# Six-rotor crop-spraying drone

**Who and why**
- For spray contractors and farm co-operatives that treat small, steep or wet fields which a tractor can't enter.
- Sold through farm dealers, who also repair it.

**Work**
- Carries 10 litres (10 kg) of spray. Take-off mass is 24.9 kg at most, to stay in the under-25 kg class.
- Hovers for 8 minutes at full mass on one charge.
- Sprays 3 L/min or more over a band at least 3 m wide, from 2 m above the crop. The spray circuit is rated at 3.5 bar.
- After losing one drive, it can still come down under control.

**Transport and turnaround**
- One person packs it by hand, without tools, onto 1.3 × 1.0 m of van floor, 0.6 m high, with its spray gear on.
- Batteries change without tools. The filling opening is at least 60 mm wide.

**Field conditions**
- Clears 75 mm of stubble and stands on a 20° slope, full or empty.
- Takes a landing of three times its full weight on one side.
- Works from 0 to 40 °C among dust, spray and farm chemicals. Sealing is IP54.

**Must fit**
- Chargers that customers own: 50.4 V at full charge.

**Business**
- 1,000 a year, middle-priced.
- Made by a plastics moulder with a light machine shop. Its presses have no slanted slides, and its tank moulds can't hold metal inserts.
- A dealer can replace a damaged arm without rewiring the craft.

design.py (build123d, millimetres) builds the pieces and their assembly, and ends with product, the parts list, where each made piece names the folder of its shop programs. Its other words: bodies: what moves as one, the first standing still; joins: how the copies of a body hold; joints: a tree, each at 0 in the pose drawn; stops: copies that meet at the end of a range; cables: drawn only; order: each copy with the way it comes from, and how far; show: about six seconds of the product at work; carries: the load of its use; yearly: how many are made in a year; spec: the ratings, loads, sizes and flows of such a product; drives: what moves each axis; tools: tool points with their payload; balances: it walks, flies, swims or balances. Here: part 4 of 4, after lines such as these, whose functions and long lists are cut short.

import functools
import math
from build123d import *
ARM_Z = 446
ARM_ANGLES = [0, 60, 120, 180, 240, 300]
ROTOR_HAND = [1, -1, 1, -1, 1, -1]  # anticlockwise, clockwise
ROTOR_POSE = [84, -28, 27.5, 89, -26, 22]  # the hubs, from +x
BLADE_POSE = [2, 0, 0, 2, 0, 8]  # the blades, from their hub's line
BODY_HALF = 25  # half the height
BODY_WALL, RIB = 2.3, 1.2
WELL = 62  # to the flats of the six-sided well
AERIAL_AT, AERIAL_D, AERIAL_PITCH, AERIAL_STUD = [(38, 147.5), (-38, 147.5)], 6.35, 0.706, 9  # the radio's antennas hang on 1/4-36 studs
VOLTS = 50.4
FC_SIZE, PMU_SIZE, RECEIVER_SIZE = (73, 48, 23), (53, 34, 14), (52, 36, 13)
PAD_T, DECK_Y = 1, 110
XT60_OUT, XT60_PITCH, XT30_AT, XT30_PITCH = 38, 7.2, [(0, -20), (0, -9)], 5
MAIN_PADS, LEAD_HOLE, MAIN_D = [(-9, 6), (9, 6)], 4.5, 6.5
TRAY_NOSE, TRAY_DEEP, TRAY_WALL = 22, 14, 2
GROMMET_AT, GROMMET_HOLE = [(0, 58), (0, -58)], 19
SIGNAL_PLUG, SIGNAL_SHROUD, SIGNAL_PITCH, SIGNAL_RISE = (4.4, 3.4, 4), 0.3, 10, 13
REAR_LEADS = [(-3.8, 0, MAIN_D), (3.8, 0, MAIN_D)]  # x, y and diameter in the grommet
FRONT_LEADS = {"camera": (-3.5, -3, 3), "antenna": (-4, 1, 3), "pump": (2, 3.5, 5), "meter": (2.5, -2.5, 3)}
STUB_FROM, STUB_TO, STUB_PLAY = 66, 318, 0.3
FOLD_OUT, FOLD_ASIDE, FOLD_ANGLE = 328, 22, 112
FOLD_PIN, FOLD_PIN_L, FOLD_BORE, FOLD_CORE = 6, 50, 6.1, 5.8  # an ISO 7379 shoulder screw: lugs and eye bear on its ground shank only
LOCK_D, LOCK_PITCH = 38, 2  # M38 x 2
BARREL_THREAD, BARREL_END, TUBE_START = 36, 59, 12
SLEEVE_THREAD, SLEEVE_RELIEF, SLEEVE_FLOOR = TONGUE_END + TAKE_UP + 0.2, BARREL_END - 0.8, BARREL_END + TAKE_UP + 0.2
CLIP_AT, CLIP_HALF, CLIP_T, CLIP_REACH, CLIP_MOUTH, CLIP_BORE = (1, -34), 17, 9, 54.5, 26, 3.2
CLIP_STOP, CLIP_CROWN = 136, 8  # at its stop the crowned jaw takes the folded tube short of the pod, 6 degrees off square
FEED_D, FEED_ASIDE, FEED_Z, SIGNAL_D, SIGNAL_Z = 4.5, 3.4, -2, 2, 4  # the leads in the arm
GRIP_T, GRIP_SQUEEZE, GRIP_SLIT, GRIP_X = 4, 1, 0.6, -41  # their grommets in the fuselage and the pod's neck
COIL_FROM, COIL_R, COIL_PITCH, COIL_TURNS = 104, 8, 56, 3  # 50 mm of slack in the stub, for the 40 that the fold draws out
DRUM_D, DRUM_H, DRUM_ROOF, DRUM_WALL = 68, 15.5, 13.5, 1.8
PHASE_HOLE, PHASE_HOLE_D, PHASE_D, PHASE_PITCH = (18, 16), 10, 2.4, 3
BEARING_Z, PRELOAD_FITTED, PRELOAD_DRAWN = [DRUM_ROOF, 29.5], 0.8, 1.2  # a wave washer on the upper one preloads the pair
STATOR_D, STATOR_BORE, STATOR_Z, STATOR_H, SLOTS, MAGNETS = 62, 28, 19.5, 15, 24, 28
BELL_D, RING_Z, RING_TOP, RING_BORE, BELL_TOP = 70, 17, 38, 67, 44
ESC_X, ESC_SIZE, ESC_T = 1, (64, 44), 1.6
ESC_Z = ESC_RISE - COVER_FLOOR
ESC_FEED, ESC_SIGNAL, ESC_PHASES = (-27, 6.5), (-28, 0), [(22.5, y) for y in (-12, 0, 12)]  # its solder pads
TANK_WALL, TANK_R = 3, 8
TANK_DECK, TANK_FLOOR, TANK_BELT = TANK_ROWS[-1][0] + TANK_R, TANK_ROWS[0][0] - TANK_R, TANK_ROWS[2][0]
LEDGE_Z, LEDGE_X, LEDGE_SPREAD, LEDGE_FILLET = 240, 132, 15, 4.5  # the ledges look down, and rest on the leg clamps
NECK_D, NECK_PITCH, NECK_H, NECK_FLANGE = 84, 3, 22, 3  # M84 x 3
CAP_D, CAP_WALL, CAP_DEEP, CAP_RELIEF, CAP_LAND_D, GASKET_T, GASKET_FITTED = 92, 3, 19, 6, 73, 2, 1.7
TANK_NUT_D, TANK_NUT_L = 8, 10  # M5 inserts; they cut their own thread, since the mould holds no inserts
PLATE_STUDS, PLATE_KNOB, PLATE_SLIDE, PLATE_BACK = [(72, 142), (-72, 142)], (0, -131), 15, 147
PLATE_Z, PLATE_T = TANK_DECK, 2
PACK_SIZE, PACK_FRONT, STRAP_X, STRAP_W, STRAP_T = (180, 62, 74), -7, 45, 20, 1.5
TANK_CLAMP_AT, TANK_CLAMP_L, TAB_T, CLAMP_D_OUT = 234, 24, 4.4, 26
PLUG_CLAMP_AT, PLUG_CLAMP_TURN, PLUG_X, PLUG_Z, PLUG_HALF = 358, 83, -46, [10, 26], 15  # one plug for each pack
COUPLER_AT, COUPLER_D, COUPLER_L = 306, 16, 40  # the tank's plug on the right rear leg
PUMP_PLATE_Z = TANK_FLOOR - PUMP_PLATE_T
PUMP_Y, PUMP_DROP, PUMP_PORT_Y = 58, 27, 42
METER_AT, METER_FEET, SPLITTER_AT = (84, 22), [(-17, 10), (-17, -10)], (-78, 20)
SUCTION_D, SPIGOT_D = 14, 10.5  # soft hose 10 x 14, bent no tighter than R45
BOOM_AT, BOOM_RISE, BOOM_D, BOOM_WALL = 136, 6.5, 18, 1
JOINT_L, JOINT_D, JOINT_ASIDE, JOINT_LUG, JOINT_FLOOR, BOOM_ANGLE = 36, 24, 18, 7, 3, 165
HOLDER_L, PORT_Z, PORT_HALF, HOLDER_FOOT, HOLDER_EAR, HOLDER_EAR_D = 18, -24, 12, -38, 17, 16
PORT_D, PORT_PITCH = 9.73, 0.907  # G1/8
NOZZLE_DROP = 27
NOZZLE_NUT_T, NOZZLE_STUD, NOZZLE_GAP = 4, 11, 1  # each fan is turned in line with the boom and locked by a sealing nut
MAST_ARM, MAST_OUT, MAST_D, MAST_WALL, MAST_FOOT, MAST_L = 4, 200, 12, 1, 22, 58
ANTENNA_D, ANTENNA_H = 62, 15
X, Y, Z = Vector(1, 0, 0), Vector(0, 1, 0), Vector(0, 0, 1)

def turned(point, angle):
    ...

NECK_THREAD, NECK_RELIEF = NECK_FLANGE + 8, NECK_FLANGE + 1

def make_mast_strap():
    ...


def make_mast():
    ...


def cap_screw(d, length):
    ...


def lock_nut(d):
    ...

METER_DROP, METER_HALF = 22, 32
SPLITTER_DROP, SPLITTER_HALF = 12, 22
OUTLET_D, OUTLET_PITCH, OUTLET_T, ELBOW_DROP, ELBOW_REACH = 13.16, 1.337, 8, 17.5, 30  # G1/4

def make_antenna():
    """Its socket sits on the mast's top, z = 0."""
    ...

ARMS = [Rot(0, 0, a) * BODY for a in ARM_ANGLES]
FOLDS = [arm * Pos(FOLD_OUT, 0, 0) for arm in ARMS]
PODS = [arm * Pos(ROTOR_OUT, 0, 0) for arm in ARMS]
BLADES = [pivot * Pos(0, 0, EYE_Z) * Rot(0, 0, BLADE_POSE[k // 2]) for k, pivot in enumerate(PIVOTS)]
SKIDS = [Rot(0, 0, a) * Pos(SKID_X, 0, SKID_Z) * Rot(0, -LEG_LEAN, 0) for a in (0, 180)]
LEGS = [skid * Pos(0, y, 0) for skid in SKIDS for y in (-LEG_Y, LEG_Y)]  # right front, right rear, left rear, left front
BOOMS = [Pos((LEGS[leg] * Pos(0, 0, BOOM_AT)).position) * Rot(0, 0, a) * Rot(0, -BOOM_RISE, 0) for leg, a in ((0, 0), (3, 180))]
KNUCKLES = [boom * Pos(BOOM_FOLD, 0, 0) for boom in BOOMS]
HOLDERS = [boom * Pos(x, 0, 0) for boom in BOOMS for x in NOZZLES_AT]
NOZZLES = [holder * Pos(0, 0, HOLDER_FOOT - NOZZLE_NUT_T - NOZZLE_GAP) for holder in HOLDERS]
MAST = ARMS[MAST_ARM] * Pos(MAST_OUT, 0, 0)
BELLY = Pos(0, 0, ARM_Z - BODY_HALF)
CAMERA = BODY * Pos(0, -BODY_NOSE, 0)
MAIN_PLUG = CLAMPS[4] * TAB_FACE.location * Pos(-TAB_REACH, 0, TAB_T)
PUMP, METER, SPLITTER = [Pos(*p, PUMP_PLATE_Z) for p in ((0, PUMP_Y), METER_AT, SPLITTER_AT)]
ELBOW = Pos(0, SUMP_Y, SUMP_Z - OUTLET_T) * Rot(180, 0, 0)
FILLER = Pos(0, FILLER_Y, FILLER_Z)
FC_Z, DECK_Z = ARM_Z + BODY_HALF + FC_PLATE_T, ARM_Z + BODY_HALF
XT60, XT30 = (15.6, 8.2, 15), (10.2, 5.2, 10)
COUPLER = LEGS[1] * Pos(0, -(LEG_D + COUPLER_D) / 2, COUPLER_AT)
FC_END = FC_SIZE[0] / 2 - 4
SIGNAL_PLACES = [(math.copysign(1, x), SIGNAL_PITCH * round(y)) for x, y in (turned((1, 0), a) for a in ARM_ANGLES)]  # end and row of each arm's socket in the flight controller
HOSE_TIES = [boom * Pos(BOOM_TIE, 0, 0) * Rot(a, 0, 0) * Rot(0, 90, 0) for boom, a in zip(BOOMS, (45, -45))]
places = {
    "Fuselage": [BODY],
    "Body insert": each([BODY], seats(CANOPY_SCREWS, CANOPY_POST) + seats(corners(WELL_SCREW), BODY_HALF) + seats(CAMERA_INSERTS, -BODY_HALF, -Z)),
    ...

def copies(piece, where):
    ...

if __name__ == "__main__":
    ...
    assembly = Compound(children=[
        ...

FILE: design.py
        *copies(make_mast_strap(), places["Mast strap"]),  # Mast strap
        *copies(cap_screw(3, 14), places["Mast screw"]),  # Mast screw
        *copies(lock_nut(3), places["Mast nut"]),  # Mast nut
        *copies(make_mast(), places["Mast"]),  # Mast
        *copies(make_antenna(), places["Antenna"]),  # Antenna
    ])

# ---------------------------------------------------------------- the product

FOLD_PARK = 90  # an arm folds this far before the one behind it folds fully
SLEEVE_OPEN, SLEEVE_OFF = 10 * 360, 15 * 360
CLIP_RANGE, BLADE_RANGE = [-10.5, CLIP_STOP], [-114, 117.5]
LOCK_SLACK = 360
ROTOR_RATED, ROTOR_PEAK, ROTOR_RPM = 1.6, 3.5, 5300  # N m at 30 A and at 66 A, from 180 rpm/V; the speed controllers stop at 5300 rpm, where the propeller asks 2.5
THRUST = 86  # N, the peak of one rotor
TANK_BAR, SPRAY_BAR = 0.03, 3.5  # the tank bears the liquid's head, and what its breather holds back


def made(name, material, finish, **more):
    return {name: {"folder": name.lower().replace(" ", "_"), "material": material, "finish": finish, **more}}


def standard(size, *names):
    return {name: {"bought": size, "finish": "stainless steel"} for name in names}


def bought(name, what, material, finish, grams, **more):
    return {name: {"bought": what, "material": material, "finish": finish, "grams": grams, **more}}


def thread(male, d, pitch, start, end):
    return {"male": male, "d": d, "pitch": pitch, "from": list(start), "to": list(end)}


def named(name, index=None, per=1):
    """All copies of a piece, or those of one arm, leg or boom."""
    numbers = range(len(places[name])) if index is None else range(index * per, (index + 1) * per)
    return [f"{name}-{n + 1}" for n in numbers]


def one(name, index=0):
    return f"{name}-{index + 1}"


def of_arm(k, *names):
    return [copy for name in names for copy in named(name, k, len(places[name]) // len(ARMS))]


def blade_name(k, j):
    return one("Blade CCW" if ROTOR_HAND[k] > 0 else "Blade CW", k // 2 * 2 + j)


def spot(frame, x=0, y=0, z=0):
    return [round(v, 3) for v in (frame * Pos(x, y, z)).position]


def heading(frame, way):
    return [round(v, 6) + 0.0 for v in (frame * Pos(way)).position - frame.position]


def put(copies, way, travel, **more):
    return {"put": copies if isinstance(copies, list) else [copies], "from": list(way), "travel": travel, **more}


def drive_in(copies, travel=25):
    """Steps for fasteners, each along its own axis."""
    ways = {}
    for copy in copies:
        name, _, number = copy.rpartition("-")
        ways.setdefault(tuple(heading(places[name][int(number) - 1], Z)), []).append(copy)
    return [put(group, way, travel) for way, group in ways.items()]


def group(name, steps, way, travel):
    return [{"group": name, "steps": steps}, put("@" + name, way, travel)]


def first(copy):
    return {"put": [copy]}


NYLON, BLACK, ANODISED, CARBON = "PA6-GF30", "black plastic", "#17171a anodised aluminium", "#26262a plastic"
MOTOR, BEARING = "frameless outrunner motor 6215, 180 rpm/V, 50.4 V, 30 A rated, 66 A peak", "BEARING 6900"
PUMP_UNIT, CAMERA_UNIT = "diaphragm pump with brushless motor and driver for 12 cells, 36-60 V 60 W, 5 L/min, 3.5 bar, IP67", "FPV camera with two LED lamps, 12 V 6 W"
MAIN_PAIR = "two anti-spark connector pairs with 9 mm contacts, in a panel holder with series link, 160 A, 400 A peak"
TANK_PAIR = "in-line connector pair with locking ring, 2 poles of 5 A and 5 for signals, 60 V, IP67"
NOZZLE_UNIT = "flat-fan nozzle 110-025 with anti-drip valve and bayonet cap, adjustable stud G1/8"  # the four pass 3.5 L/min at 2.4 bar

pieces = {
    **made("Fuselage", NYLON, BLACK), **made("Canopy", "ASA", "white plastic"), **made("Canopy seal", "foam", "black foam"),
    **made("Controller plate", "phenolic laminate", BLACK),
    **made("Distribution board", "FR4", BLACK), **made("Board tray", NYLON, BLACK), **made("Tray seal", "foam", "black foam"),
    **made("Stub", "aluminium 6063-T6", ANODISED), **made("Stub collar", "TPE", "black rubber"), **made("Hinge root", NYLON, BLACK), **made("Arm clip", "PA6", BLACK),
    **made("Hinge tip", NYLON, BLACK, threads=[thread(True, LOCK_D, LOCK_PITCH, (BARREL_THREAD, 0, 0), (BARREL_END, 0, 0))]),
    **made("Lock sleeve", NYLON, BLACK, threads=[thread(False, LOCK_D, LOCK_PITCH, (0, 0, SLEEVE_THREAD), (0, 0, SLEEVE_RELIEF))]),
    **made("Pod housing", "aluminium A380", "black paint"), **made("Pod cover", "aluminium A380", "black paint"), **made("Lamp lens", "PC", "clear"), **made("Pod gasket", "foam", "black foam"),
    **made("Lead grommet", "rubber EPDM", "black rubber"),
    **made("Speed controller", "FR4", "green plastic"),
    **made("Rotor bell", "aluminium 7075-T6", ANODISED), **made("Rotor shaft", "stainless steel 420", "stainless steel"),
    **made("Propeller hub", "aluminium 7075-T6", ANODISED), **made("Propeller plate", "aluminium 7075-T6", ANODISED),
    **made("Blade CCW", NYLON, "#26262a plastic"), **made("Blade CW", NYLON, "#26262a plastic"),
    **made("Leg socket", NYLON, BLACK), **made("Leg", "aluminium 6061-T6", ANODISED), **made("Skid", "aluminium 6061-T6", ANODISED),
    **made("Skid tee", NYLON, BLACK), **made("Skid sleeve", "foam", "black foam"), **made("Leg clamp", NYLON, BLACK),
    **made("Tank", "HDPE", "#e4e4e2 plastic"), **made("Cap gasket", "rubber EPDM", "black rubber"),
    **made("Filler neck", "HDPE", "#e4e4e2 plastic", threads=[thread(True, NECK_D, NECK_PITCH, (0, 0, NECK_THREAD), (0, 0, NECK_H))]),
    **made("Filler cap", "PP", BLACK, threads=[thread(False, NECK_D, NECK_PITCH, (0, 0, -CAP_DEEP), (0, 0, -CAP_RELIEF))]),
    **made("Battery plate", "aluminium 5052-H32", ANODISED), **made("Pump plate", "aluminium 5052-H32", ANODISED),
    **made("Boom tee front", NYLON, BLACK), **made("Boom tee rear", NYLON, BLACK), **made("Fixed knuckle", NYLON, BLACK), **made("Swinging knuckle", NYLON, BLACK),
    **made("Nozzle holder", NYLON, BLACK), **made("Mast base", NYLON, BLACK), **made("Mast strap", NYLON, BLACK), **made("Mast", "aluminium 6061-T6", ANODISED),
    # Screws in tapped metal and in inserts take medium threadlocker; through bolts have lock nuts, and stand two pitches or more out of them.
    **standard("ISO7380 M3x6", "Root screw"), **standard("ISO7380 M3x8", "Canopy screw", "Controller plate screw", "Camera screw"), **standard("ISO7380 M3x25", "Propeller screw"),
    "Hub screw": {"bought": "ISO10642 M3x12", "finish": "blackened steel"},
    **standard("ISO4762 M3x50", "Clip bolt"), **standard("ISO7380 M4x6", "Pod key screw"), **standard("ISO7380 M4x25", "Knuckle bolt"), **standard("ISO7380 M5x10", "Plate screw"), **standard("ISO7380 M5x12", "Main socket screw", "Stud screw"),
    **standard("ISO4762 M2.5x6", "Controller screw"), **standard("ISO4762 M3x8", "Stub screw", "Cover screw"), **standard("ISO4762 M4x12", "Socket screw"),
    **standard("ISO4762 M3x12", "Clamp screw"), **standard("ISO4762 M3x14", "Ear screw", "Pinch screw", "Mast screw"), **standard("ISO4762 M3x35", "Leg bolt", "Tee bolt"),
    **standard("ISO10642 M4x16", "Pump screw"), **standard("ISO4762 M5x14", "Tank screw"), **standard("ISO7089 M5", "Fold washer"), **standard("ISO2338 4x6", "Tube key"),
    **standard("ISO10511 M3", "Clip nut", "Leg nut", "Tee bolt nut", "Ear nut", "Pinch nut", "Mast nut"), **standard("ISO10511 M4", "Knuckle nut", "Pump nut"), **standard("ISO7040 M5", "Fold nut"),
    **standard("TAPPING 2.9x13", "Tray screw"), **standard(BEARING, "Bearing outer ring", "Bearing inner ring"),  # the bearings have two rubber seals
    **bought("Blade pin", "hardened dowel pin 6 m6 x 20, stainless steel, ISO 8734", "hardened stainless steel 420, 55 HRC", "ground steel", 4.4),
    **bought("Fold bolt", "shoulder screw 6 x 50, M5, ISO 7379, stainless steel A2-70", "stainless steel 304", "stainless steel", 14.9, threads=[thread(True, 5, 0.8, (0, 0, -FOLD_PIN_L - 2), (0, 0, -FOLD_PIN_L - 9.5))]),
    "Body insert": {"bought": "INSERT M3x6"}, "Leg insert": {"bought": "INSERT M4x8"}, "Knuckle insert": {"bought": "INSERT M4x6"},
    **bought("Blade washer", "plastic thrust washer 6.2 x 14 x 0.5", "acetal", BLACK, 0.09),
    **bought("Knuckle washer", "wide washer ISO 7093 M4, 4.3 x 12 x 1", "stainless steel 304", "stainless steel", 0.78),
    **bought("Disc spring", "disc spring 12 x 4.2 x 0.6, 1 high, 550 N at 0.7", "stainless spring steel 301", "stainless steel", 0.47, flexible=True),
    **bought("Preload washer", "wave spring washer 10.2 x 13.4 x 0.2, 1.2 high, 20 N at 0.8", "stainless spring steel 301", "stainless steel", 0.1, flexible=True),
    "Friction ring": {"bought": "ORING 6x1.5", "material": "rubber EPDM", "finish": "black rubber"},
    **bought("Circlip", "shaft circlip DIN 471 10 x 1, groove 9.6 x 1.1", "spring steel", "blackened spring steel", 0.43, flexible=True),
    **bought("Stator stack", MOTOR, "laminated silicon steel", "steel", 125), **bought("Stator windings", MOTOR, "copper, varnished", "copper", 62),
    **bought("Magnet ring", MOTOR, "steel ring with neodymium magnets", "#17171a paint", 93),
    **bought("Thermal pad", "thermal gap pad 48 x 40 x 0.75, 5 W/m K", "silicone", "grey rubber", 4.3),
    **bought("Bulk capacitor", "polymer capacitor 100 uF 80 V, 10 x 12.5, 4 A of ripple, staked with silicone", "aluminium", BLACK, 1.6),
    **bought("Pod vent", "self-adhesive vent patch, ePTFE membrane, 8 across, IP67", "polyester", "white plastic", 0.02),
    **bought("Phase seal", "neutral-cure silicone sealant", "silicone", "grey rubber", 0.2),
    **bought("Arm tube", "carbon fibre tube 30 x 1.2 x 320, cut and drilled", "carbon fibre", CARBON, 53),
    **bought("Inner boom", "carbon fibre tube 18 x 1 x 335, cut and drilled", "carbon fibre", CARBON, 27), **bought("Outer boom", "carbon fibre tube 18 x 1 x 313", "carbon fibre", CARBON, 25),
    **bought("Skid plug", "ribbed end plug for tube dia. 20 x 1", "polyethylene", BLACK, 1.5), **bought("Boom plug", "ribbed end plug for tube dia. 18 x 1", "polyethylene", BLACK, 1.2),
    **bought("Foam pad", "double-sided foam tape pad 44 x 28 x 1", "foam", "grey foam", 0.5),
    **bought("Flight controller", "agricultural flight controller with two processors, IMU and barometer, 5 V 3 W", "aluminium", ANODISED, 87),
    **bought("Power module", "power module, 50.4 V to 5 V 3 A and 12 V 1 A, with voltage sensing", "aluminium", ANODISED, 40),
    **bought("Receiver", "2.4 GHz control, telemetry and video receiver, 12 V 2 W", "ABS", BLACK, 30),
    **bought("Radio antenna", "2.4 GHz whip antenna with sealed 1/4-36 stud and coaxial lead", "TPE", BLACK, 7, threads=[thread(True, AERIAL_D, AERIAL_PITCH, (0, 0, 1), (0, 0, AERIAL_STUD))]),
    **bought("Radio antenna nut", "panel nut 1/4-36", "brass", "nickel", 0.5, threads=[thread(False, AERIAL_D, AERIAL_PITCH, (0, 0, 0), (0, 0, 2.4))]),
    **bought("Signal plug", "latching lead plug, 3 poles at 1.25", "PA6", "white plastic", 0.1),
    **bought("Antenna", "GNSS antenna with compass, 5 V 0.5 W", "ABS", "white plastic", 36),
    **bought("Camera", CAMERA_UNIT, "ABS", BLACK, 66), **bought("Headlamp", CAMERA_UNIT, "PC", "#f4f4ee plastic", 2),

    **bought("XT60 socket", "XT60 board socket, 60 A", "PA6", "#f0b000 plastic", 3.5), **bought("XT60 plug", "XT60 lead plug, right-angled, 60 A", "PA6", "#f0b000 plastic", 4),
    **bought("XT30 socket", "XT30 board socket, 30 A", "PA6", "#f0b000 plastic", 1), **bought("XT30 plug", "XT30 lead plug, 30 A", "PA6", "#f0b000 plastic", 1),
    **bought("Main socket", MAIN_PAIR, "PA6", BLACK, 46, threads=[thread(False, 5, 0.8, (0, s * LEDGE_SPREAD, 0), (0, s * LEDGE_SPREAD, 7)) for s in (1, -1)]),
    **bought("Main plug", MAIN_PAIR, "PA6", "#f0b000 plastic", 24),
    **bought("Tank socket", TANK_PAIR, "PA6", BLACK, 9), **bought("Tank plug", TANK_PAIR, "PA6", BLACK, 9),
    **{name: {"bought": "membrane grommet for a 19 hole in a 2 wall", "material": "rubber EPDM", "finish": "black rubber", "grams": 1.5} for name in ("Rear grommet", "Front grommet")},
    **bought("Lead tie", "nylon tie, 3.6 wide, drawn round leg and socket", "PA6", BLACK, 0.5, flexible=True), **bought("Hose tie", "nylon tie, 3.6 wide, drawn round boom and hose", "PA6", BLACK, 0.5, flexible=True),
    **bought("Suction clip", "stepless ear clamp for hose 10 x 14", "stainless steel 304", "stainless steel", 1.5), **bought("Pressure clip", "stepless ear clamp for 8 mm hose", "stainless steel 304", "stainless steel", 0.7),
    **bought("Breather", "two-way relief valve for an 8 hole, opens at 5 mbar inward and 15 mbar outward, 10 L/min", "rubber FKM", "black rubber", 1.5),
    **bought("Bay vent", "snap-in pressure-equalising vent with PTFE membrane for an 8 hole, IP67", "TPE", BLACK, 1),
    **bought("Drain valve", "snap-in one-way drain valve for an 8 hole", "rubber EPDM", "black rubber", 1),
    **bought("Battery pack", "lithium polymer smart pack 6S 22.2 V 14000 mAh 15C, 30C peak, with protection and thermistor", "lithium polymer cells", "#303034 plastic", 1660),
    **bought("Battery strap", "hook-and-loop battery strap 20 x 500", "fabric", "black fabric", 9),
    **bought("Tank insert", "self-tapping threaded insert M5, outside 8 x 1, 10 long", "stainless steel 303", "stainless steel", 2.5,
             threads=[thread(False, 5, 0.8, (0, 0, 0), (0, 0, -TANK_NUT_L)), thread(True, TANK_NUT_D, -1, (0, 0, 0), (0, 0, -TANK_NUT_L))]),
    **bought("Wide washer", "heavy washer DIN 7349 M5, 5.3 x 15 x 2", "stainless steel 304", "stainless steel", 2.4),
    **bought("Stud spacer", "round spacer M5 x 3, bore 5.2, outside 8", "stainless steel 303", "stainless steel", 0.7),
    **bought("Plate knob", "knurled thumb screw M5 x 8, head 14", "aluminium", ANODISED, 4, threads=[thread(True, 5, 0.8, (0, 0, 0), (0, 0, -8))]),
    **bought("Knuckle lock", "knurled thumb screw M4 x 14, head 20", "PA6 on stainless steel", BLACK, 4, threads=[thread(True, 4, 0.7, (0, 0, 0), (0, 0, -14))]),
    **bought("Strainer", "tank filler strainer basket 72 x 60", "PP", BLACK, 12),
    **bought("Outlet boss", "spin-weld tank fitting G1/4", "HDPE", "#e4e4e2 plastic", 4, threads=[thread(False, OUTLET_D, OUTLET_PITCH, (0, 0, -OUTLET_T), (0, 0, TANK_WALL))]),
    **bought("Outlet elbow", "swivel elbow G1/4 with seal and tail for 10 mm hose, 10 bar", "acetal", BLACK, 8, threads=[thread(True, OUTLET_D, OUTLET_PITCH, (0, 0, 0), (0, 0, -7))]),
    **bought("Pump case", PUMP_UNIT, "PP and aluminium", BLACK, 300), **bought("Pump rotor", PUMP_UNIT, "steel", "steel", 88),
    **bought("Flow meter", "turbine flow meter 0.3-6 L/min, 5 V, tails for 10 mm hose", "acetal", "white plastic", 30), **bought("Hose tee", "push-in tee for 8 mm tube with mounting eye, 10 bar", "acetal", BLACK, 12),
    **bought("Hose fitting", "push-in fitting G1/8, 8 mm tube, straight, 10 bar", "stainless steel 316", "nickel", 15, threads=[thread(True, PORT_D, PORT_PITCH, (0, 0, 0), (0, 0, -6))]),
    **bought("Blanking plug", "screw plug G1/8 with seal", "acetal", BLACK, 1, threads=[thread(True, PORT_D, PORT_PITCH, (0, 0, 0), (0, 0, -6))]),
    **bought("Nozzle nut", "sealing lock nut G1/8 with its O-ring", "acetal", BLACK, 0.6, threads=[thread(False, PORT_D, PORT_PITCH, (0, 0, 0), (0, 0, NOZZLE_NUT_T))]),
    **bought("Nozzle body", NOZZLE_UNIT, "acetal", BLACK, 19, threads=[thread(True, PORT_D, PORT_PITCH, (0, 0, 0), (0, 0, NOZZLE_STUD))]), **bought("Nozzle cap", NOZZLE_UNIT, "acetal", "#00926a plastic", 7),
}

bodies, joints, stops, joins, drives = {"frame": ["Fuselage-1"]}, [], [], [], []
UP, DOWN = [0, 0, 1], [0, 0, -1]


def parked(k):
    """Rotor k turned across its arm, with both blades folded back along the tube."""
    n, across = k % 6 + 1, (ARM_ANGLES[k % 6] + 90 - ROTOR_POSE[k % 6] + 180) % 360 - 180
    return {f"rotor {n}": across * ROTOR_HAND[k % 6], f"blade {n}a": 90 - BLADE_POSE[k % 6], f"blade {n}b": -90 - BLADE_POSE[k % 6]}


for k, fold in enumerate(FOLDS):
    n, ahead = k + 1, (k + 1) % 6 + 1
    bodies[f"arm {n}"] = of_arm(k, "Hinge tip", "Arm tube", "Tube key", "Pod housing", "Pod cover", "Pod gasket", "Lamp lens", "Thermal pad", "Speed controller", "Controller screw", "Clamp screw", "Cover screw", "Pod key screw",
                                "Bulk capacitor", "Phase seal", "Pod vent", "Bearing outer ring", "Stator stack", "Stator windings") + [one("Lead grommet", 2 * k + 1)]
    bodies[f"sleeve {n}"], bodies[f"clip {n}"] = of_arm(k, "Lock sleeve"), of_arm(k, "Arm clip")
    bodies[f"rotor {n}"] = of_arm(k, "Rotor bell", "Magnet ring", "Rotor shaft", "Circlip", "Bearing inner ring", "Preload washer", "Propeller hub", "Blade pin", "Blade washer", "Friction ring", "Propeller plate", "Hub screw", "Propeller screw")
    joints += [
        # the sleeve holds the fold only when open; folded, the tube snaps into the next arm's clip
        {"name": f"fold {n}", "type": "hinge", "on": "frame", "moves": f"arm {n}", "at": spot(fold, y=FOLD_ASIDE), "axis": UP, "range": [0, FOLD_ANGLE], "holds_by": of_arm(k, "Lock sleeve", "Hinge root"),
         "after": {f"sleeve {n}": SLEEVE_OPEN, f"sleeve {ahead}": SLEEVE_OPEN, **parked(k), **parked(k + 1), **parked(k + 2), f"fold {ahead}": FOLD_PARK}},
        {"name": f"sleeve {n}", "type": "screw", "on": f"arm {n}", "moves": f"sleeve {n}", "at": spot(fold), "axis": heading(fold, X), "pitch": LOCK_PITCH, "range": [0, SLEEVE_OFF], "comes_out": True},
        {"name": f"clip {n}", "type": "hinge", "on": "frame", "moves": f"clip {n}", "at": spot(fold, *CLIP_AT), "axis": UP, "range": CLIP_RANGE, "holds_by": of_arm(k, "Arm clip", "Hinge root")},
        {"name": f"rotor {n}", "type": "hinge", "on": f"arm {n}", "moves": f"rotor {n}", "at": spot(PODS[k], z=BEARING_Z[1]), "axis": [0, 0, ROTOR_HAND[k]]},
    ]
    for j, side in enumerate("ab"):
        bodies[f"blade {n}{side}"] = [blade_name(k, j)]
        joints.append({"name": f"blade {n}{side}", "type": "hinge", "on": f"rotor {n}", "moves": f"blade {n}{side}", "at": spot(BLADES[2 * k + j]), "axis": UP,
                       "range": sorted(v * ROTOR_HAND[k] - BLADE_POSE[k] for v in BLADE_RANGE), "holds_by": [one("Blade washer", 4 * k + 2 * j), blade_name(k, j)]})
    stops += [{"joint": f"fold {n}", "at": angle, "between": of_arm(k, "Hinge tip", "Hinge root")} for angle in (0, FOLD_ANGLE)]
    stops.append({"joint": f"clip {n}", "at": CLIP_STOP, "between": of_arm(k, "Arm clip", "Hinge root")})
    drives.append({"joint": f"rotor {n}", "by": of_arm(k, "Stator stack", "Magnet ring"), "rated": ROTOR_RATED, "peak": ROTOR_PEAK, "speed": ROTOR_RPM * 6})
    for a, b, how in (("Arm tube", "Hinge tip", "glue"), ("Pod housing", "Arm tube", "clamp"), ("Pod cover", "Arm tube", "clamp"), ("Stator stack", "Pod housing", "glue"), ("Magnet ring", "Rotor bell", "glue"), ("Rotor shaft", "Rotor bell", "press"),
                      ("Bearing outer ring", "Pod housing", "glue"), ("Bearing inner ring", "Rotor shaft", "glue"), ("Thermal pad", "Pod cover", "glue"), ("Stub collar", "Stub", "press"),
                      ("Tube key", "Hinge tip", "glue"), ("Lamp lens", "Pod cover", "glue"), ("Bulk capacitor", "Speed controller", "solder"), ("Phase seal", "Pod housing", "glue"),
                      ("Pod vent", "Pod housing", "glue"), ("XT60 plug", "XT60 socket", "press"), ("Blade pin", "Propeller hub", "press")):
        joins += [[copy, one(b, k), how] for copy in of_arm(k, a)]
    joins += [[one("Lead grommet", 2 * k), "Fuselage-1", "press"], [one("Lead grommet", 2 * k + 1), one("Pod housing", k), "clamp"]]

for k, side in enumerate(("right", "left")):
    bodies[f"{side} boom"] = [one("Swinging knuckle", k), one("Outer boom", k), one("Boom plug", k), one("Nozzle holder", 2 * k + 1), one("Nozzle nut", 2 * k + 1), one("Nozzle body", 2 * k + 1), one("Nozzle cap", 2 * k + 1), one("Hose fitting", 2 * k + 1), one("Blanking plug", k),
                              *(one(name, n) for name in ("Pinch screw", "Pinch nut") for n in (12 + 4 * k, 13 + 4 * k, 19 + 2 * k))]
    bodies[f"{side} lock"] = [one("Knuckle lock", k)]
    joints += [
        {"name": f"{side} lock", "type": "screw", "on": "frame", "moves": f"{side} lock", "at": spot(KNUCKLES[k], y=-JOINT_ASIDE), "axis": heading(KNUCKLES[k], Z), "pitch": 0.7, "range": [0, 10 * 360], "comes_out": True},
        {"name": f"{side} boom", "type": "hinge", "on": "frame", "moves": f"{side} boom", "at": spot(KNUCKLES[k], y=JOINT_ASIDE), "axis": heading(KNUCKLES[k], Z), "range": [0, BOOM_ANGLE], "after": {f"{side} lock": LOCK_SLACK},
         "holds_by": [one("Knuckle lock", k), one("Swinging knuckle", k)]},
    ]
    stops += [{"joint": f"{side} boom", "at": angle, "between": [one("Swinging knuckle", k), one("Fixed knuckle", k)]} for angle in (0, BOOM_ANGLE)]
    joins += [[one(half, k), tube_copy, "clamp"] for half in ("Boom tee front", "Boom tee rear") for tube_copy in (one("Leg", 3 * k), one("Inner boom", k))]
    joins += [[one("Fixed knuckle", k), one("Inner boom", k), "clamp"], [one("Swinging knuckle", k), one("Outer boom", k), "clamp"], [one("Boom plug", k), one("Outer boom", k), "press"], [one("Knuckle insert", k), one("Fixed knuckle", k), "press"],
              [one("Nozzle holder", 2 * k), one("Inner boom", k), "clamp"], [one("Nozzle holder", 2 * k + 1), one("Outer boom", k), "clamp"]]

bodies["pump"], bodies["cap"] = ["Pump rotor-1"], ["Filler cap-1", "Cap gasket-1", "Breather-1"]
joints += [
    {"name": "pump", "type": "hinge", "on": "frame", "moves": "pump", "at": spot(PUMP, z=-PUMP_DROP), "axis": [0, 1, 0]},
    {"name": "cap", "type": "screw", "on": "frame", "moves": "cap", "at": spot(FILLER), "axis": UP, "pitch": NECK_PITCH, "range": [0, 6 * 360], "comes_out": True},
]
drives.append({"joint": "pump", "by": ["Pump case-1", "Pump rotor-1"], "rated": 0.15, "peak": 0.3, "speed": 18000})
joins += [[copy, "Fuselage-1", "press"] for copy in named("Body insert") + named("Leg insert")]  # these and the knuckles' inserts are set hot, and hold by their knurl
joins += [["Canopy seal-1", "Fuselage-1", "glue"], ["Tray seal-1", "Board tray-1", "glue"]] + [[copy, "Flight controller-1", "press"] for copy in named("Signal plug")]
joins += [[copy, "Distribution board-1", "solder"] for copy in named("XT60 socket") + named("XT30 socket")] + [[a, b, "press"] for a, b in zip(named("XT30 plug"), named("XT30 socket"))]
joins += [[pad_copy, other, "glue"] for pad_copy, pair in zip(named("Foam pad"), (("Controller plate-1", "Flight controller-1"), ("Fuselage-1", "Power module-1"), ("Fuselage-1", "Receiver-1"))) for other in pair]
joins += [[copy, one("Skid", k // 2), "press"] for name in ("Skid sleeve", "Skid plug") for k, copy in enumerate(named(name))]  # the plugs' ribs are drawn pressed flat
joins += [[copy, one("Leg", leg), "clamp"] for copy, leg in zip(named("Leg clamp"), (0, 1, 2, 3, 2))] + [[copy, "Board tray-1", "snap"] for copy in ("Rear grommet-1", "Front grommet-1", "Bay vent-1", "Drain valve-1")]
joins += [[strap, pack, "tie"] for strap in named("Battery strap") for pack in named("Battery pack")]  # closed by hook and loop
joins += [[copy, other, "tie"] for copy in named("Lead tie") for other in ("Leg-2", "Tank socket-1")] + [[copy, one("Inner boom", k), "tie"] for k, copy in enumerate(named("Hose tie"))]
joins += [["Filler neck-1", "Tank-1", "weld"], ["Outlet boss-1", "Tank-1", "weld"], ["Cap gasket-1", "Filler cap-1", "press"], ["Breather-1", "Filler cap-1", "snap"], ["Strainer-1", "Filler neck-1", "rests"],
          ["Mast-1", "Mast base-1", "glue"], ["Antenna-1", "Mast-1", "glue"]]


def arm_steps(k):
    out, back = heading(ARMS[k], X), heading(ARMS[k], -X)
    part = lambda *names: of_arm(k, *names)
    bearing = lambda j: [one("Bearing outer ring", 2 * k + j), one("Bearing inner ring", 2 * k + j)]
    grommets = part("Lead grommet")
    stub = [first(one("Stub", k)), put(part("Stub collar"), out, 190), put(part("Hinge root"), out, 70), *drive_in(part("Root screw")),
            put(part("Arm clip"), heading(ARMS[k], -Y), 30), *drive_in(part("Clip bolt"), 60), *drive_in(part("Clip nut"))]
    rotor = [first(one("Rotor bell", k)), put(part("Magnet ring"), DOWN, 20), put(part("Rotor shaft"), UP, 45), put(part("Preload washer"), DOWN, 35)]
    motor = [first(one("Pod housing", k)), put(bearing(1), UP, 20), put(bearing(0), DOWN, 30), put(part("Pod vent"), UP, 30), put(part("Stator stack", "Stator windings"), UP, 30),
             *group(f"rotor {k + 1}", rotor, UP, 40), put(part("Circlip"), DOWN, 20), {"put": part("Phase seal"), "in_place": "poured"}]
    board = [first(one("Speed controller", k)), put(part("Bulk capacitor"), UP, 20)]
    tray = [first(one("Pod cover", k)), put(part("Thermal pad"), UP, 20), *group(f"bridge {k + 1}", board, UP, 20), *drive_in(part("Controller screw")), put(part("Lamp lens"), UP, 20), put(part("Pod gasket"), UP, 20)]
    # the phases are soldered with the cover lying open beside the housing, and fold into their loops as it closes
    arm = [first(one("Hinge tip", k)), put(part("Arm tube"), out, 60), *drive_in(part("Tube key")), put(part("Lock sleeve"), out, 340), *group(f"motor {k + 1}", motor, UP, 40), put(grommets[1], DOWN, 30), *group(f"controller {k + 1}", tray, DOWN, 40),
           *drive_in(part("Cover screw", "Clamp screw", "Pod key screw"))]
    # the stub's inner end goes in with a bead of silicone, so that no water creeps along it past the tray's seal
    return [*group(f"stub {k + 1}", stub, out, 110), *drive_in(part("Stub screw")), *group(f"arm {k + 1}", arm, out, 50), *drive_in(part("Fold bolt"), 70), *drive_in(part("Fold washer")), *drive_in(part("Fold nut")),
            put(part("XT60 plug"), UP, 60), {"put": grommets[:1], "path": [[round(10 * v, 3) for v in back], [0, 0, 50]]}]


def propeller_steps(k):
    """Each propeller is built and balanced as a unit, and goes on its motor with two screws."""
    washers = of_arm(k, "Blade washer")
    propeller = [first(one("Propeller hub", k)), put(of_arm(k, "Blade pin"), UP, 20), put(of_arm(k, "Friction ring"), UP, 20), put(washers[::2], UP, 20), put([blade_name(k, 0), blade_name(k, 1)], UP, 30),
                 put(washers[1::2], UP, 20), put(of_arm(k, "Propeller plate"), UP, 20), *drive_in(of_arm(k, "Hub screw"))]
    return [*group(f"propeller {k + 1}", propeller, UP, 20), *drive_in(of_arm(k, "Propeller screw"), 30)]


def pinched(numbers):
    return drive_in([one("Pinch screw", n) for n in numbers], 20) + drive_in([one("Pinch nut", n) for n in numbers], 10)


def cross_bolt(n):
    return drive_in([one("Leg bolt", n)], 40) + drive_in([one("Leg nut", n)], 10)


def leg_steps(k):
    return [put(one("Leg", k), heading(LEGS[k], -Z), 50), *cross_bolt(2 * k)]


def clamp_steps(k):
    """It comes up the leg until the tank rests on it, and its holes meet the leg's."""
    return [put(one("Leg clamp", k), heading(LEGS[k], -Z), 260), *cross_bolt(2 * k + 1), *drive_in(named("Wide washer", k, 2), 10), *drive_in(named("Tank screw", k, 2), 20), *pinched([2 * k, 2 * k + 1])]


def skid_steps(k):
    skid = [first(one("Skid", k)), *(put(copy, heading(places[name][2 * k + j], Z), travel) for name, travel in (("Skid sleeve", 170), ("Skid plug", 20)) for j, copy in enumerate(named(name, k, 2)))]
    halves = named("Skid tee", k, 4)
    return [put(halves[1::2], heading(SKIDS[k], -X), 20), *group(f"skid {k + 1}", skid, heading(SKIDS[k], X), 40), put(halves[::2], heading(SKIDS[k], X), 20),
            *drive_in(named("Tee bolt", k, 4) + named("Ear screw", k, 4), 40), *drive_in(named("Tee bolt nut", k, 4) + named("Ear nut", k, 4), 12)]


def boom_steps(k):
    out, back, side = heading(BOOMS[k], X), heading(BOOMS[k], -X), heading(BOOMS[k], Y)
    nozzle = lambda n, ports: [*drive_in(ports, 12), *group(f"nozzle {n + 1}", [{"put": [one("Nozzle body", n), one("Nozzle cap", n)]}, put(one("Nozzle nut", n), heading(BOOMS[k], Z), 15)], heading(BOOMS[k], -Z), 15)]
    outer = [first(one("Outer boom", k)), put(one("Swinging knuckle", k), back, 45), put(one("Nozzle holder", 2 * k + 1), out, 45), put(one("Boom plug", k), out, 20), *pinched([12 + 4 * k, 13 + 4 * k, 19 + 2 * k]),
             *nozzle(2 * k + 1, [one("Hose fitting", 2 * k + 1), one("Blanking plug", k)])]
    boom = [first(one("Inner boom", k)), put(one("Nozzle holder", 2 * k), out, 120), put(one("Fixed knuckle", k), out, 45), *drive_in([one("Knuckle insert", k)], 12), *pinched([10 + 4 * k, 11 + 4 * k, 18 + 2 * k]),
            *nozzle(2 * k, [one("Hose fitting", 2 * k), one("Hose fitting", 4 + k)]), *group(f"outer boom {k + 1}", outer, out, 25),
            *(step for copies in (named("Knuckle washer", k, 2), [one("Knuckle bolt", k), one("Disc spring", k)], [one("Knuckle nut", k), one("Knuckle lock", k)]) for step in drive_in(copies, 30))]
    return [put(one("Boom tee rear", k), side, 25), *group(f"boom {k + 1}", boom, out, 70), put(one("Boom tee front", k), [-v for v in side], 25),
            *drive_in([*named("Tee bolt", 4 + k, 2), *(one("Ear screw", 8 + 3 * k + j) for j in range(3))], 40), *drive_in([*named("Tee bolt nut", 4 + k, 2), *(one("Ear nut", 8 + 3 * k + j) for j in range(3))], 12)]


battery = [first("Battery plate-1"), put("Battery pack-1", UP, 20), put("Battery pack-2", UP, 20), {"put": named("Battery strap"), "in_place": "threaded"}]
pump = [first("Pump plate-1"), put(["Pump case-1", "Pump rotor-1"], DOWN, 20), put(["Flow meter-1", "Hose tee-1"], DOWN, 20), *drive_in(named("Pump screw") + named("Pump nut") + named("Suction clip")[:3] + named("Pressure clip"), 18)]
tank = [first("Tank-1"), *drive_in(named("Tank insert"), 12), put("Filler neck-1", UP, 20), put("Outlet boss-1", DOWN, 20), put("Outlet elbow-1", DOWN, 20), *drive_in(named("Suction clip")[3:], 14), put("Strainer-1", UP, 90),
        *group("cap", [first("Filler cap-1"), put("Cap gasket-1", DOWN, 25), put("Breather-1", UP, 15)], UP, 30), *group("pump", pump, DOWN, 30), *drive_in(named("Plate screw") + named("Stud spacer") + named("Plate knob"), 15),
        *drive_in(named("Wide washer", 5, 2), 15), *drive_in(named("Stud screw"), 15)]
tray = [first("Board tray-1"), put(["Rear grommet-1", "Front grommet-1", "Bay vent-1", "Drain valve-1"], DOWN, 15), put("Tray seal-1", UP, 20)]
order = [
    first("Fuselage-1"), *drive_in(named("Body insert") + named("Leg insert"), 12),
    *group("board", [first("Distribution board-1"), put(named("XT60 socket") + named("XT30 socket"), UP, 20)], DOWN, 30), *group("tray", tray, DOWN, 30), *drive_in(named("Tray screw"), 30),
    *(step for k in range(6) for step in arm_steps(k)), put(named("XT30 plug"), UP, 60),
    put(["Camera-1", *named("Headlamp")], [0, -1, 0], 40), *drive_in(named("Camera screw")), put(named("Radio antenna"), DOWN, 40), *drive_in(named("Radio antenna nut"), 30),
    put("Mast base-1", UP, 30), put("Mast strap-1", DOWN, 30), *drive_in(named("Mast screw") + named("Mast nut")),
    *(put(one("Leg socket", k), DOWN, 20) for k in range(4)), *drive_in(named("Socket screw"), 15), *(step for k in range(4) for step in leg_steps(k)),
    put("Leg clamp-5", heading(LEGS[2], -Z), 380), *pinched([8, 9]), put(["Main socket-1", *named("Main plug")], heading(MAIN_PLUG, -X), 90), *drive_in(named("Wide washer", 4, 2), 10), *drive_in(named("Main socket screw"), 14),
    put(["Tank socket-1", "Tank plug-1"], [0, -1, 0], 20), {"put": named("Lead tie"), "in_place": "tied"},
    *group("tank", tank, DOWN, 380), *(step for k in range(4) for step in clamp_steps(k)), *(step for k in range(2) for step in boom_steps(k) + skid_steps(k)), {"put": named("Hose tie"), "in_place": "tied"},
    put("Controller plate-1", UP, 20), *drive_in(named("Controller plate screw")), put(named("Foam pad"), UP, 20), put(["Flight controller-1", "Power module-1", "Receiver-1"], UP, 30), *drive_in(named("Signal plug"), 10),
    put("Canopy seal-1", UP, 50), put("Canopy-1", UP, 50), *drive_in(named("Canopy screw")), put("Mast-1", UP, 30), put("Antenna-1", UP, 20),
    *(step for k in range(6) for step in propeller_steps(k)),
    {"group": "battery", "steps": battery}, {"put": ["@battery"], "path": [[0, PLATE_SLIDE, 0], [0, 0, 17], [0, -340, 0]]},
]

# Rails
#   50.4 V full, 42 V at landing; 75 A in hover, 150 A rated, 230 A for seconds: two protected 6S packs, each with its own anti-spark plug > main socket, which links them in series
#     Six speed controllers, 30 A rated and 66 A peak: 60 A fuse > XT60 > 12 AWG pair inside the arm. Each limits its bridge's current by its shunt and its rotor to 5300 rpm, derates by its thermistor, gives its stator three 16 AWG phases, and lights its lamp.
#     Pump, 2.5 A: 5 A fuse > XT30 > two-core lead > tank plug. Power module, 1 A: 2 A fuse > XT30 > two-core lead.
#   5 V, 3 A, from the power module: flight controller, and through it GNSS antenna and flow meter.
#   12 V, 1 A, from the power module: receiver, and through it camera and headlamps.
#   Signals: the flight controller commands each speed controller by a screened pair with its own plug, which ends on an opto-coupler, and takes radio and position by their leads. The pump's command and the meter's pulses share a lead to the tank plug.
#     Two coaxial leads join the receiver to its antennas. The barometer breathes through the bay vent.
#   The motors have no brakes or encoders; the pilot's radio disarms them.
# Liquid: sump > hose 10 x 14 > flow meter > hose 10 x 14 > pump > 8 mm hose > tee > 8 mm hose > two nozzles on each boom.
RED, DARK, PALE = "#b02018 rubber", "black rubber", "#deded6 plastic"
WORLD = Location()


def via(frame, *stations, body="frame"):
    """Stations (x, y, z) or (x, y, z, direction) of a lead, in a frame's coordinates."""
    return [(body, Vector(spot(frame, *s[:3])), Vector(heading(frame, s[3])) if len(s) > 3 else None) for s in stations]


def lead(d, finish, *runs):
    stations, through = [s for run in runs for s in run], []
    for k, (body, at, way) in enumerate(stations):
        if way is None:
            before, after = at - stations[k - 1][1], stations[k + 1][1] - at
            way = before / before.length**2 + after / after.length**2
        through.append([body, [round(v, 2) for v in at], [round(v, 3) for v in way.normalized()]])
    return {"d": d, "finish": finish, "through": through}


def up_the_arm(k, y, z, pad):
    """From the stub through fold and tube to a pad of the speed controller. The lead lies in a loose coil, which the fold pulls out."""
    land = Vector(ESC_X + pad[0] + 1.5, pad[1], ESC_Z + ESC_T + 1.5)
    chord, coil = (land - Vector(GRIP_X + GRIP_T, y, z)).normalized(), []
    for n in range(4 * COIL_TURNS + 1):
        u, v = turned((COIL_R, 0), math.degrees(math.atan2(z, y)) + 90 * n - 45)
        coil.append((COIL_FROM + COIL_PITCH * n / 4, u, v, Vector(COIL_PITCH / (2 * math.pi), -v, u)))
    return (via(ARMS[k], (WELL - 1, y, z, X), (STUB_FROM + 4, y, z, X), *coil, (STUB_TO - 10, y, z, X)) + via(FOLDS[k], (TUBE_START + 30, y, z, X), body=f"arm {k + 1}")
            + via(PODS[k], (GRIP_X - 4, y, z, X), (GRIP_X + GRIP_T, y, z, X), (*land, chord * 2 * chord.X - X), body=f"arm {k + 1}"))


def phase_loop(k, n):
    """From a phase's pad round a loop to the stator, with length enough to lay the cover open."""
    (pad_x, pad_y), x, y = ESC_PHASES[n], PHASE_HOLE[0] + (1 - n) * PHASE_PITCH, PHASE_HOLE[1]
    loop = [(x, -11, -4.6, -Y), (x, -19, 3.2, Z), (x, -11, 11, Y), (x, y - 8, 5.5, Y), (x, y, DRUM_ROOF, Z), (x, y, STATOR_Z - 2.6, Z)]
    land = (ESC_X + pad_x - 1, pad_y + 3, ESC_Z + ESC_T + PHASE_D / 2, -Y)
    return via(PODS[k], *([land] + loop if n else [(*land[:2], land[2], Z * 0.6 - Y - X * 0.1)] + loop[1:]), body=f"arm {k + 1}")


cables = []
for k, (arm, (end, row)) in enumerate(zip(ARMS, SIGNAL_PLACES)):
    cables += [lead(FEED_D, finish, via(arm, (XT60_OUT + XT60[1] / 2, s * XT60_PITCH / 2, -3, X)), up_the_arm(k, s * FEED_ASIDE, FEED_Z, (ESC_FEED[0], s * ESC_FEED[1]))) for s, finish in ((1, RED), (-1, DARK))]
    down = [(end * (FC_END + 2.8), row, FC_Z + PAD_T + SIGNAL_RISE, X * end), (end * 47, row * 1.3, FC_Z + 9), (end * 50, row * 1.7, FC_Z - 1, -Z)]
    inward = [*via(WORLD, (end * 39, row * 2, FC_Z - 14)), *via(arm, (43, -math.copysign(3, end * row), 6))] if row else []
    cables.append(lead(SIGNAL_D, DARK, via(WORLD, *down), inward, up_the_arm(k, 0, SIGNAL_Z, ESC_SIGNAL)))
    cables += [lead(PHASE_D, DARK, phase_loop(k, n)) for n in range(3)]

PACK_END, PACK_Z = -PACK_SIZE[0] / 2, PLATE_Z + PLATE_T
MAIN_Z, MAIN_BEND = 384, 20  # both main leads leave the socket at its top edge, and stay 10 above the lifted packs
for s, finish, solder_pad, (x, _, _) in zip((-1, 1), (RED, DARK), MAIN_PADS, REAR_LEADS):
    leaves = [(-11 - s * 4.5, PLUG_HALF + y, PLUG_Z[1] + 2, -Y) for y in (3, 0)]
    over = [(*solder_pad, 0, Z), (s * 4, 32, 28, Y), (x, GROMMET_AT[0][1], 0, -Z), (x, GROMMET_AT[0][1], -TRAY_DEEP - 3, -Z)]
    aside = Vector(*turned((MAIN_BEND, 0), 133 - s * 10))
    across = [(x + aside.X, GROMMET_AT[0][1] + aside.Y, MAIN_Z, aside), (-62, 102 + s * 4.5, MAIN_Z, Y * 0.15 - X)]
    cables.append(lead(MAIN_D, finish, via(BELLY, *over), via(WORLD, *across), via(MAIN_PLUG, *leaves)))
for k, z in enumerate(PLUG_Z):
    for s, finish in ((-1, RED), (1, DARK)):
        y, out = PACK_FRONT + PACK_SIZE[1] * (k + 0.5) + s * 5 - 16, PACK_END - 25 + s * 4
        along = [(PACK_END, y, PACK_Z + 42 - 12 * k, -X), (out, y + PACK_END - out, PACK_Z + 42 - 12 * k, Y), (out - 2, 172 + 8 * k, PACK_Z + 42 - 12 * k, Y)]
        cables.append(lead(MAIN_D, finish, via(WORLD, *along), via(MAIN_PLUG, (PLUG_X - 10 - 12 * k, s * 5, z, X), (PLUG_X, s * 5, z, X))))

FRONT, TRAY_Z, ON_DECK = GROMMET_AT[1][1], ARM_Z - BODY_HALF - TRAY_DEEP, DECK_Z + 8
XT30_TOP = ARM_Z - BODY_HALF + 1.7 * XT30[2]


def through_tray(name, way=1):
    x, y, _ = FRONT_LEADS[name]
    return [(x, FRONT + y, TRAY_Z + z, Z * way) for z in (-3, 14)][::way]


def to_coupler(x):
    return via(COUPLER, (x, 0, COUPLER_L + 6, -Z), (x, 0, COUPLER_L, -Z))


def from_coupler(x):
    """From the tank plug down the leg, and out round the tank's clamp."""
    return via(COUPLER, (x, 0, 4 - COUPLER_L, -Z), (x + 4, -11, TANK_CLAMP_AT - COUPLER_AT, -Z))


cables += [
    lead(3, DARK, via(WORLD, (*XT30_AT[0], XT30_TOP, Z), (9, -47, 461), (22, -64, ON_DECK), (44, -96, ON_DECK, -Y), (PMU_SIZE[0] / 2 - 4, -DECK_Y, ON_DECK, -X))),
    lead(3, DARK, via(WORLD, (4 - PMU_SIZE[0] / 2, 5 - DECK_Y, ON_DECK, -X), (-46, -85, ON_DECK, Y), (-52, -34, ON_DECK + 1, Y), (-FC_END, -14, ON_DECK + 1, X))),
    lead(3, DARK, via(WORLD, (4 - PMU_SIZE[0] / 2, -5 - DECK_Y, ON_DECK, -X), (-64, -75, ON_DECK + 2, Y), (-64, 70, ON_DECK + 2, Y), (4 - RECEIVER_SIZE[0] / 2, DECK_Y + 5, ON_DECK, X))),
    lead(3, DARK, via(WORLD, (RECEIVER_SIZE[0] / 2 - 4, DECK_Y - 5, ON_DECK, X), (46, 85, ON_DECK, -Y), (52, 34, ON_DECK + 1, -Y), (FC_END, 14, ON_DECK + 1, -X))),
    lead(3, DARK, via(CAMERA, (0, -7, -BODY_HALF - 3, -Z)), via(WORLD, (-1, -140, 398), (-3, -80, 386), *through_tray("camera"), (-12, -44, 458), (-24, 14, 463), (-12, 52, 470), (-20, 74, ON_DECK), (-40, 94, ON_DECK, Y),
                                                                      (4 - RECEIVER_SIZE[0] / 2, DECK_Y - 3, ON_DECK, X))),
    lead(3, DARK, via(MAST, (0, 1 - ANTENNA_D / 2, MAST_FOOT + MAST_L + 6, -Y)), via(WORLD, (-152, -163, 505), (-153, -170, 462), (-133, -160, 415), (-80, -110, 392), (-20, -67, 387), *through_tray("antenna"), (-8, -56, 470), (-34, -56, 488),
                                                                                    (-52, -33, ON_DECK + 11, Y), (-FC_END, -14, ON_DECK + 11, X))),
    lead(5, DARK, via(WORLD, (*XT30_AT[1], XT30_TOP, Z), (1, -32, 459, -Y), (2, FRONT + 3.5, 438, -Z), *through_tray("pump", -1), (24, -36, 380), (84, 30, 386)), to_coupler(-2)),
    lead(3, DARK, via(WORLD, (FC_END, -14, ON_DECK + 11, X), (52, -33, ON_DECK + 11, -Y), (34, -56, 488), (8, -58, 470), *through_tray("meter", -1), (30, -46, 382), (90, 26, 388)), to_coupler(2.5)),
    lead(5, DARK, from_coupler(-2), via(WORLD, (174, 46, 186), (138, 45, 144), (84, 44, 136), (22, PUMP_Y - 14, PUMP_PLATE_Z - 15, -X))),
    lead(3, DARK, from_coupler(2.5), via(WORLD, (180, 42, 184), (142, 30, 143), (METER_AT[0] + 14, METER_AT[1], PUMP_PLATE_Z - 9, -X))),
    *(lead(1.8, DARK, via(WORLD, (x, y, ARM_Z - BODY_WALL / 2 + AERIAL_STUD, Z), (x, y - 12, DECK_Z + 4, -Y), (math.copysign(RECEIVER_SIZE[0] / 2 - 4, x), DECK_Y + 10, ON_DECK - 1, X * -x))) for x, y in AERIAL_AT),
]

HOSE_IN = PORT_HALF + 3
cables += [
    lead(SUCTION_D, PALE, via(ELBOW, (ELBOW_REACH - 15, 0, ELBOW_DROP, X), (ELBOW_REACH, 0, ELBOW_DROP, X)), via(METER, *((0, y - METER_HALF, -METER_DROP, Y) for y in (2, 15)))),
    lead(SUCTION_D, PALE, via(METER, *((0, METER_HALF - y, -METER_DROP, Y) for y in (15, 2))), via(PUMP, *((x, PUMP_PORT_Y, -PUMP_DROP, -X) for x in (36, 25)))),
    lead(8, PALE, via(PUMP, *((x, PUMP_PORT_Y, -PUMP_DROP, -X) for x in (-25, -35))), via(SPLITTER, (0, SPLITTER_HALF + 4, -SPLITTER_DROP, -Y), (0, SPLITTER_HALF - 10, -SPLITTER_DROP, -Y))),
]
feeds = [via(SPLITTER, (0, 10 - SPLITTER_HALF, -SPLITTER_DROP, -Y), (0, -SPLITTER_HALF - 2, -SPLITTER_DROP, -Y)) + via(WORLD, (-48, -34, 128, X), (0, -34, 126), (74, -34, 136), (190, -42, 122)),
         via(SPLITTER, (10 - SPLITTER_HALF, 0, -SPLITTER_DROP, -X), (-SPLITTER_HALF - 10, 0, -SPLITTER_DROP, -X)) + via(WORLD, (-190, -36, 122))]

for k, (side, feed) in enumerate(zip(("right", "left"), feeds)):
    cables.append(lead(8, PALE, feed, via(HOSE_TIES[k], *((BOOM_D / 2 + 4, 0, z, Z) for z in (-10, 10))), via(HOLDERS[2 * k], (-HOSE_IN - 22, 0, PORT_Z, X), (-HOSE_IN, 0, PORT_Z, X))))
    cables.append(lead(8, PALE, via(HOLDERS[2 * k], (HOSE_IN, 0, PORT_Z, X), (HOSE_IN + 22, 0, PORT_Z, X)), via(KNUCKLES[k], (90, 4, PORT_Z - 3, X), body=f"{side} boom"),
                       via(HOLDERS[2 * k + 1], (-HOSE_IN - 22, 0, PORT_Z, X), (-HOSE_IN, 0, PORT_Z, X), body=f"{side} boom")))

ALL = range(1, 7)
show = [
    {"move": {**{f"rotor {n}": 1800 for n in ALL}, "pump": 1800}, "seconds": 3, "steady": True},
    {"move": {**{name: value + 1800 * name.startswith("rotor") for k in range(6) for name, value in parked(k).items()}, **{f"sleeve {n}": SLEEVE_OPEN for n in ALL}, "right lock": LOCK_SLACK, "left lock": LOCK_SLACK}, "seconds": 1.2},
    {"move": {**{f"fold {n}": FOLD_ANGLE for n in ALL}, "right boom": BOOM_ANGLE, "left boom": BOOM_ANGLE}, "seconds": 1.8},
]

product = {
    "name": "Hexacopter crop sprayer, 10 litres",
    "yearly": 1000,
    "pieces": pieces,
    "bodies": bodies,
    "joins": joins,
    "joints": joints,
    "stops": stops,
    "drives": drives,
    "tools": [{"on": "Tank-1", "at": [0, 0, TANK_BELT], "payload_kg": 10}],
    "balances": True,
    "cables": cables,
    "order": order,
    "show": show,
    "carries": [{"on": ["Tank-1"], "newtons": 98}],
    "spec": {
        "grams": 14900,  # 24.9 kg at take-off, less 10 kg of liquid
        "volts": VOLTS,
        "ip": 54,  # sealing grade
        "loads": [{"on": "Rotor bell-1", "newtons": THRUST, "way": UP, "at": spot(PODS[0], z=BELL_TOP)}, {"in": "Tank-1", "bar": TANK_BAR}],
        "flows": [
            {"of": "water", "bar": TANK_BAR, "in": spot(FILLER, z=NECK_H - 5), "out": spot(ELBOW, ELBOW_REACH - 2, 0, ELBOW_DROP), "bore": 8},
            {"of": "water", "bar": SPRAY_BAR, "in": spot(HOLDERS[1], -PORT_HALF - 18, 0, PORT_Z), "out": spot(NOZZLES[1], z=-NOZZLE_DROP - 16), "bore": 1},
        ],
    },
}
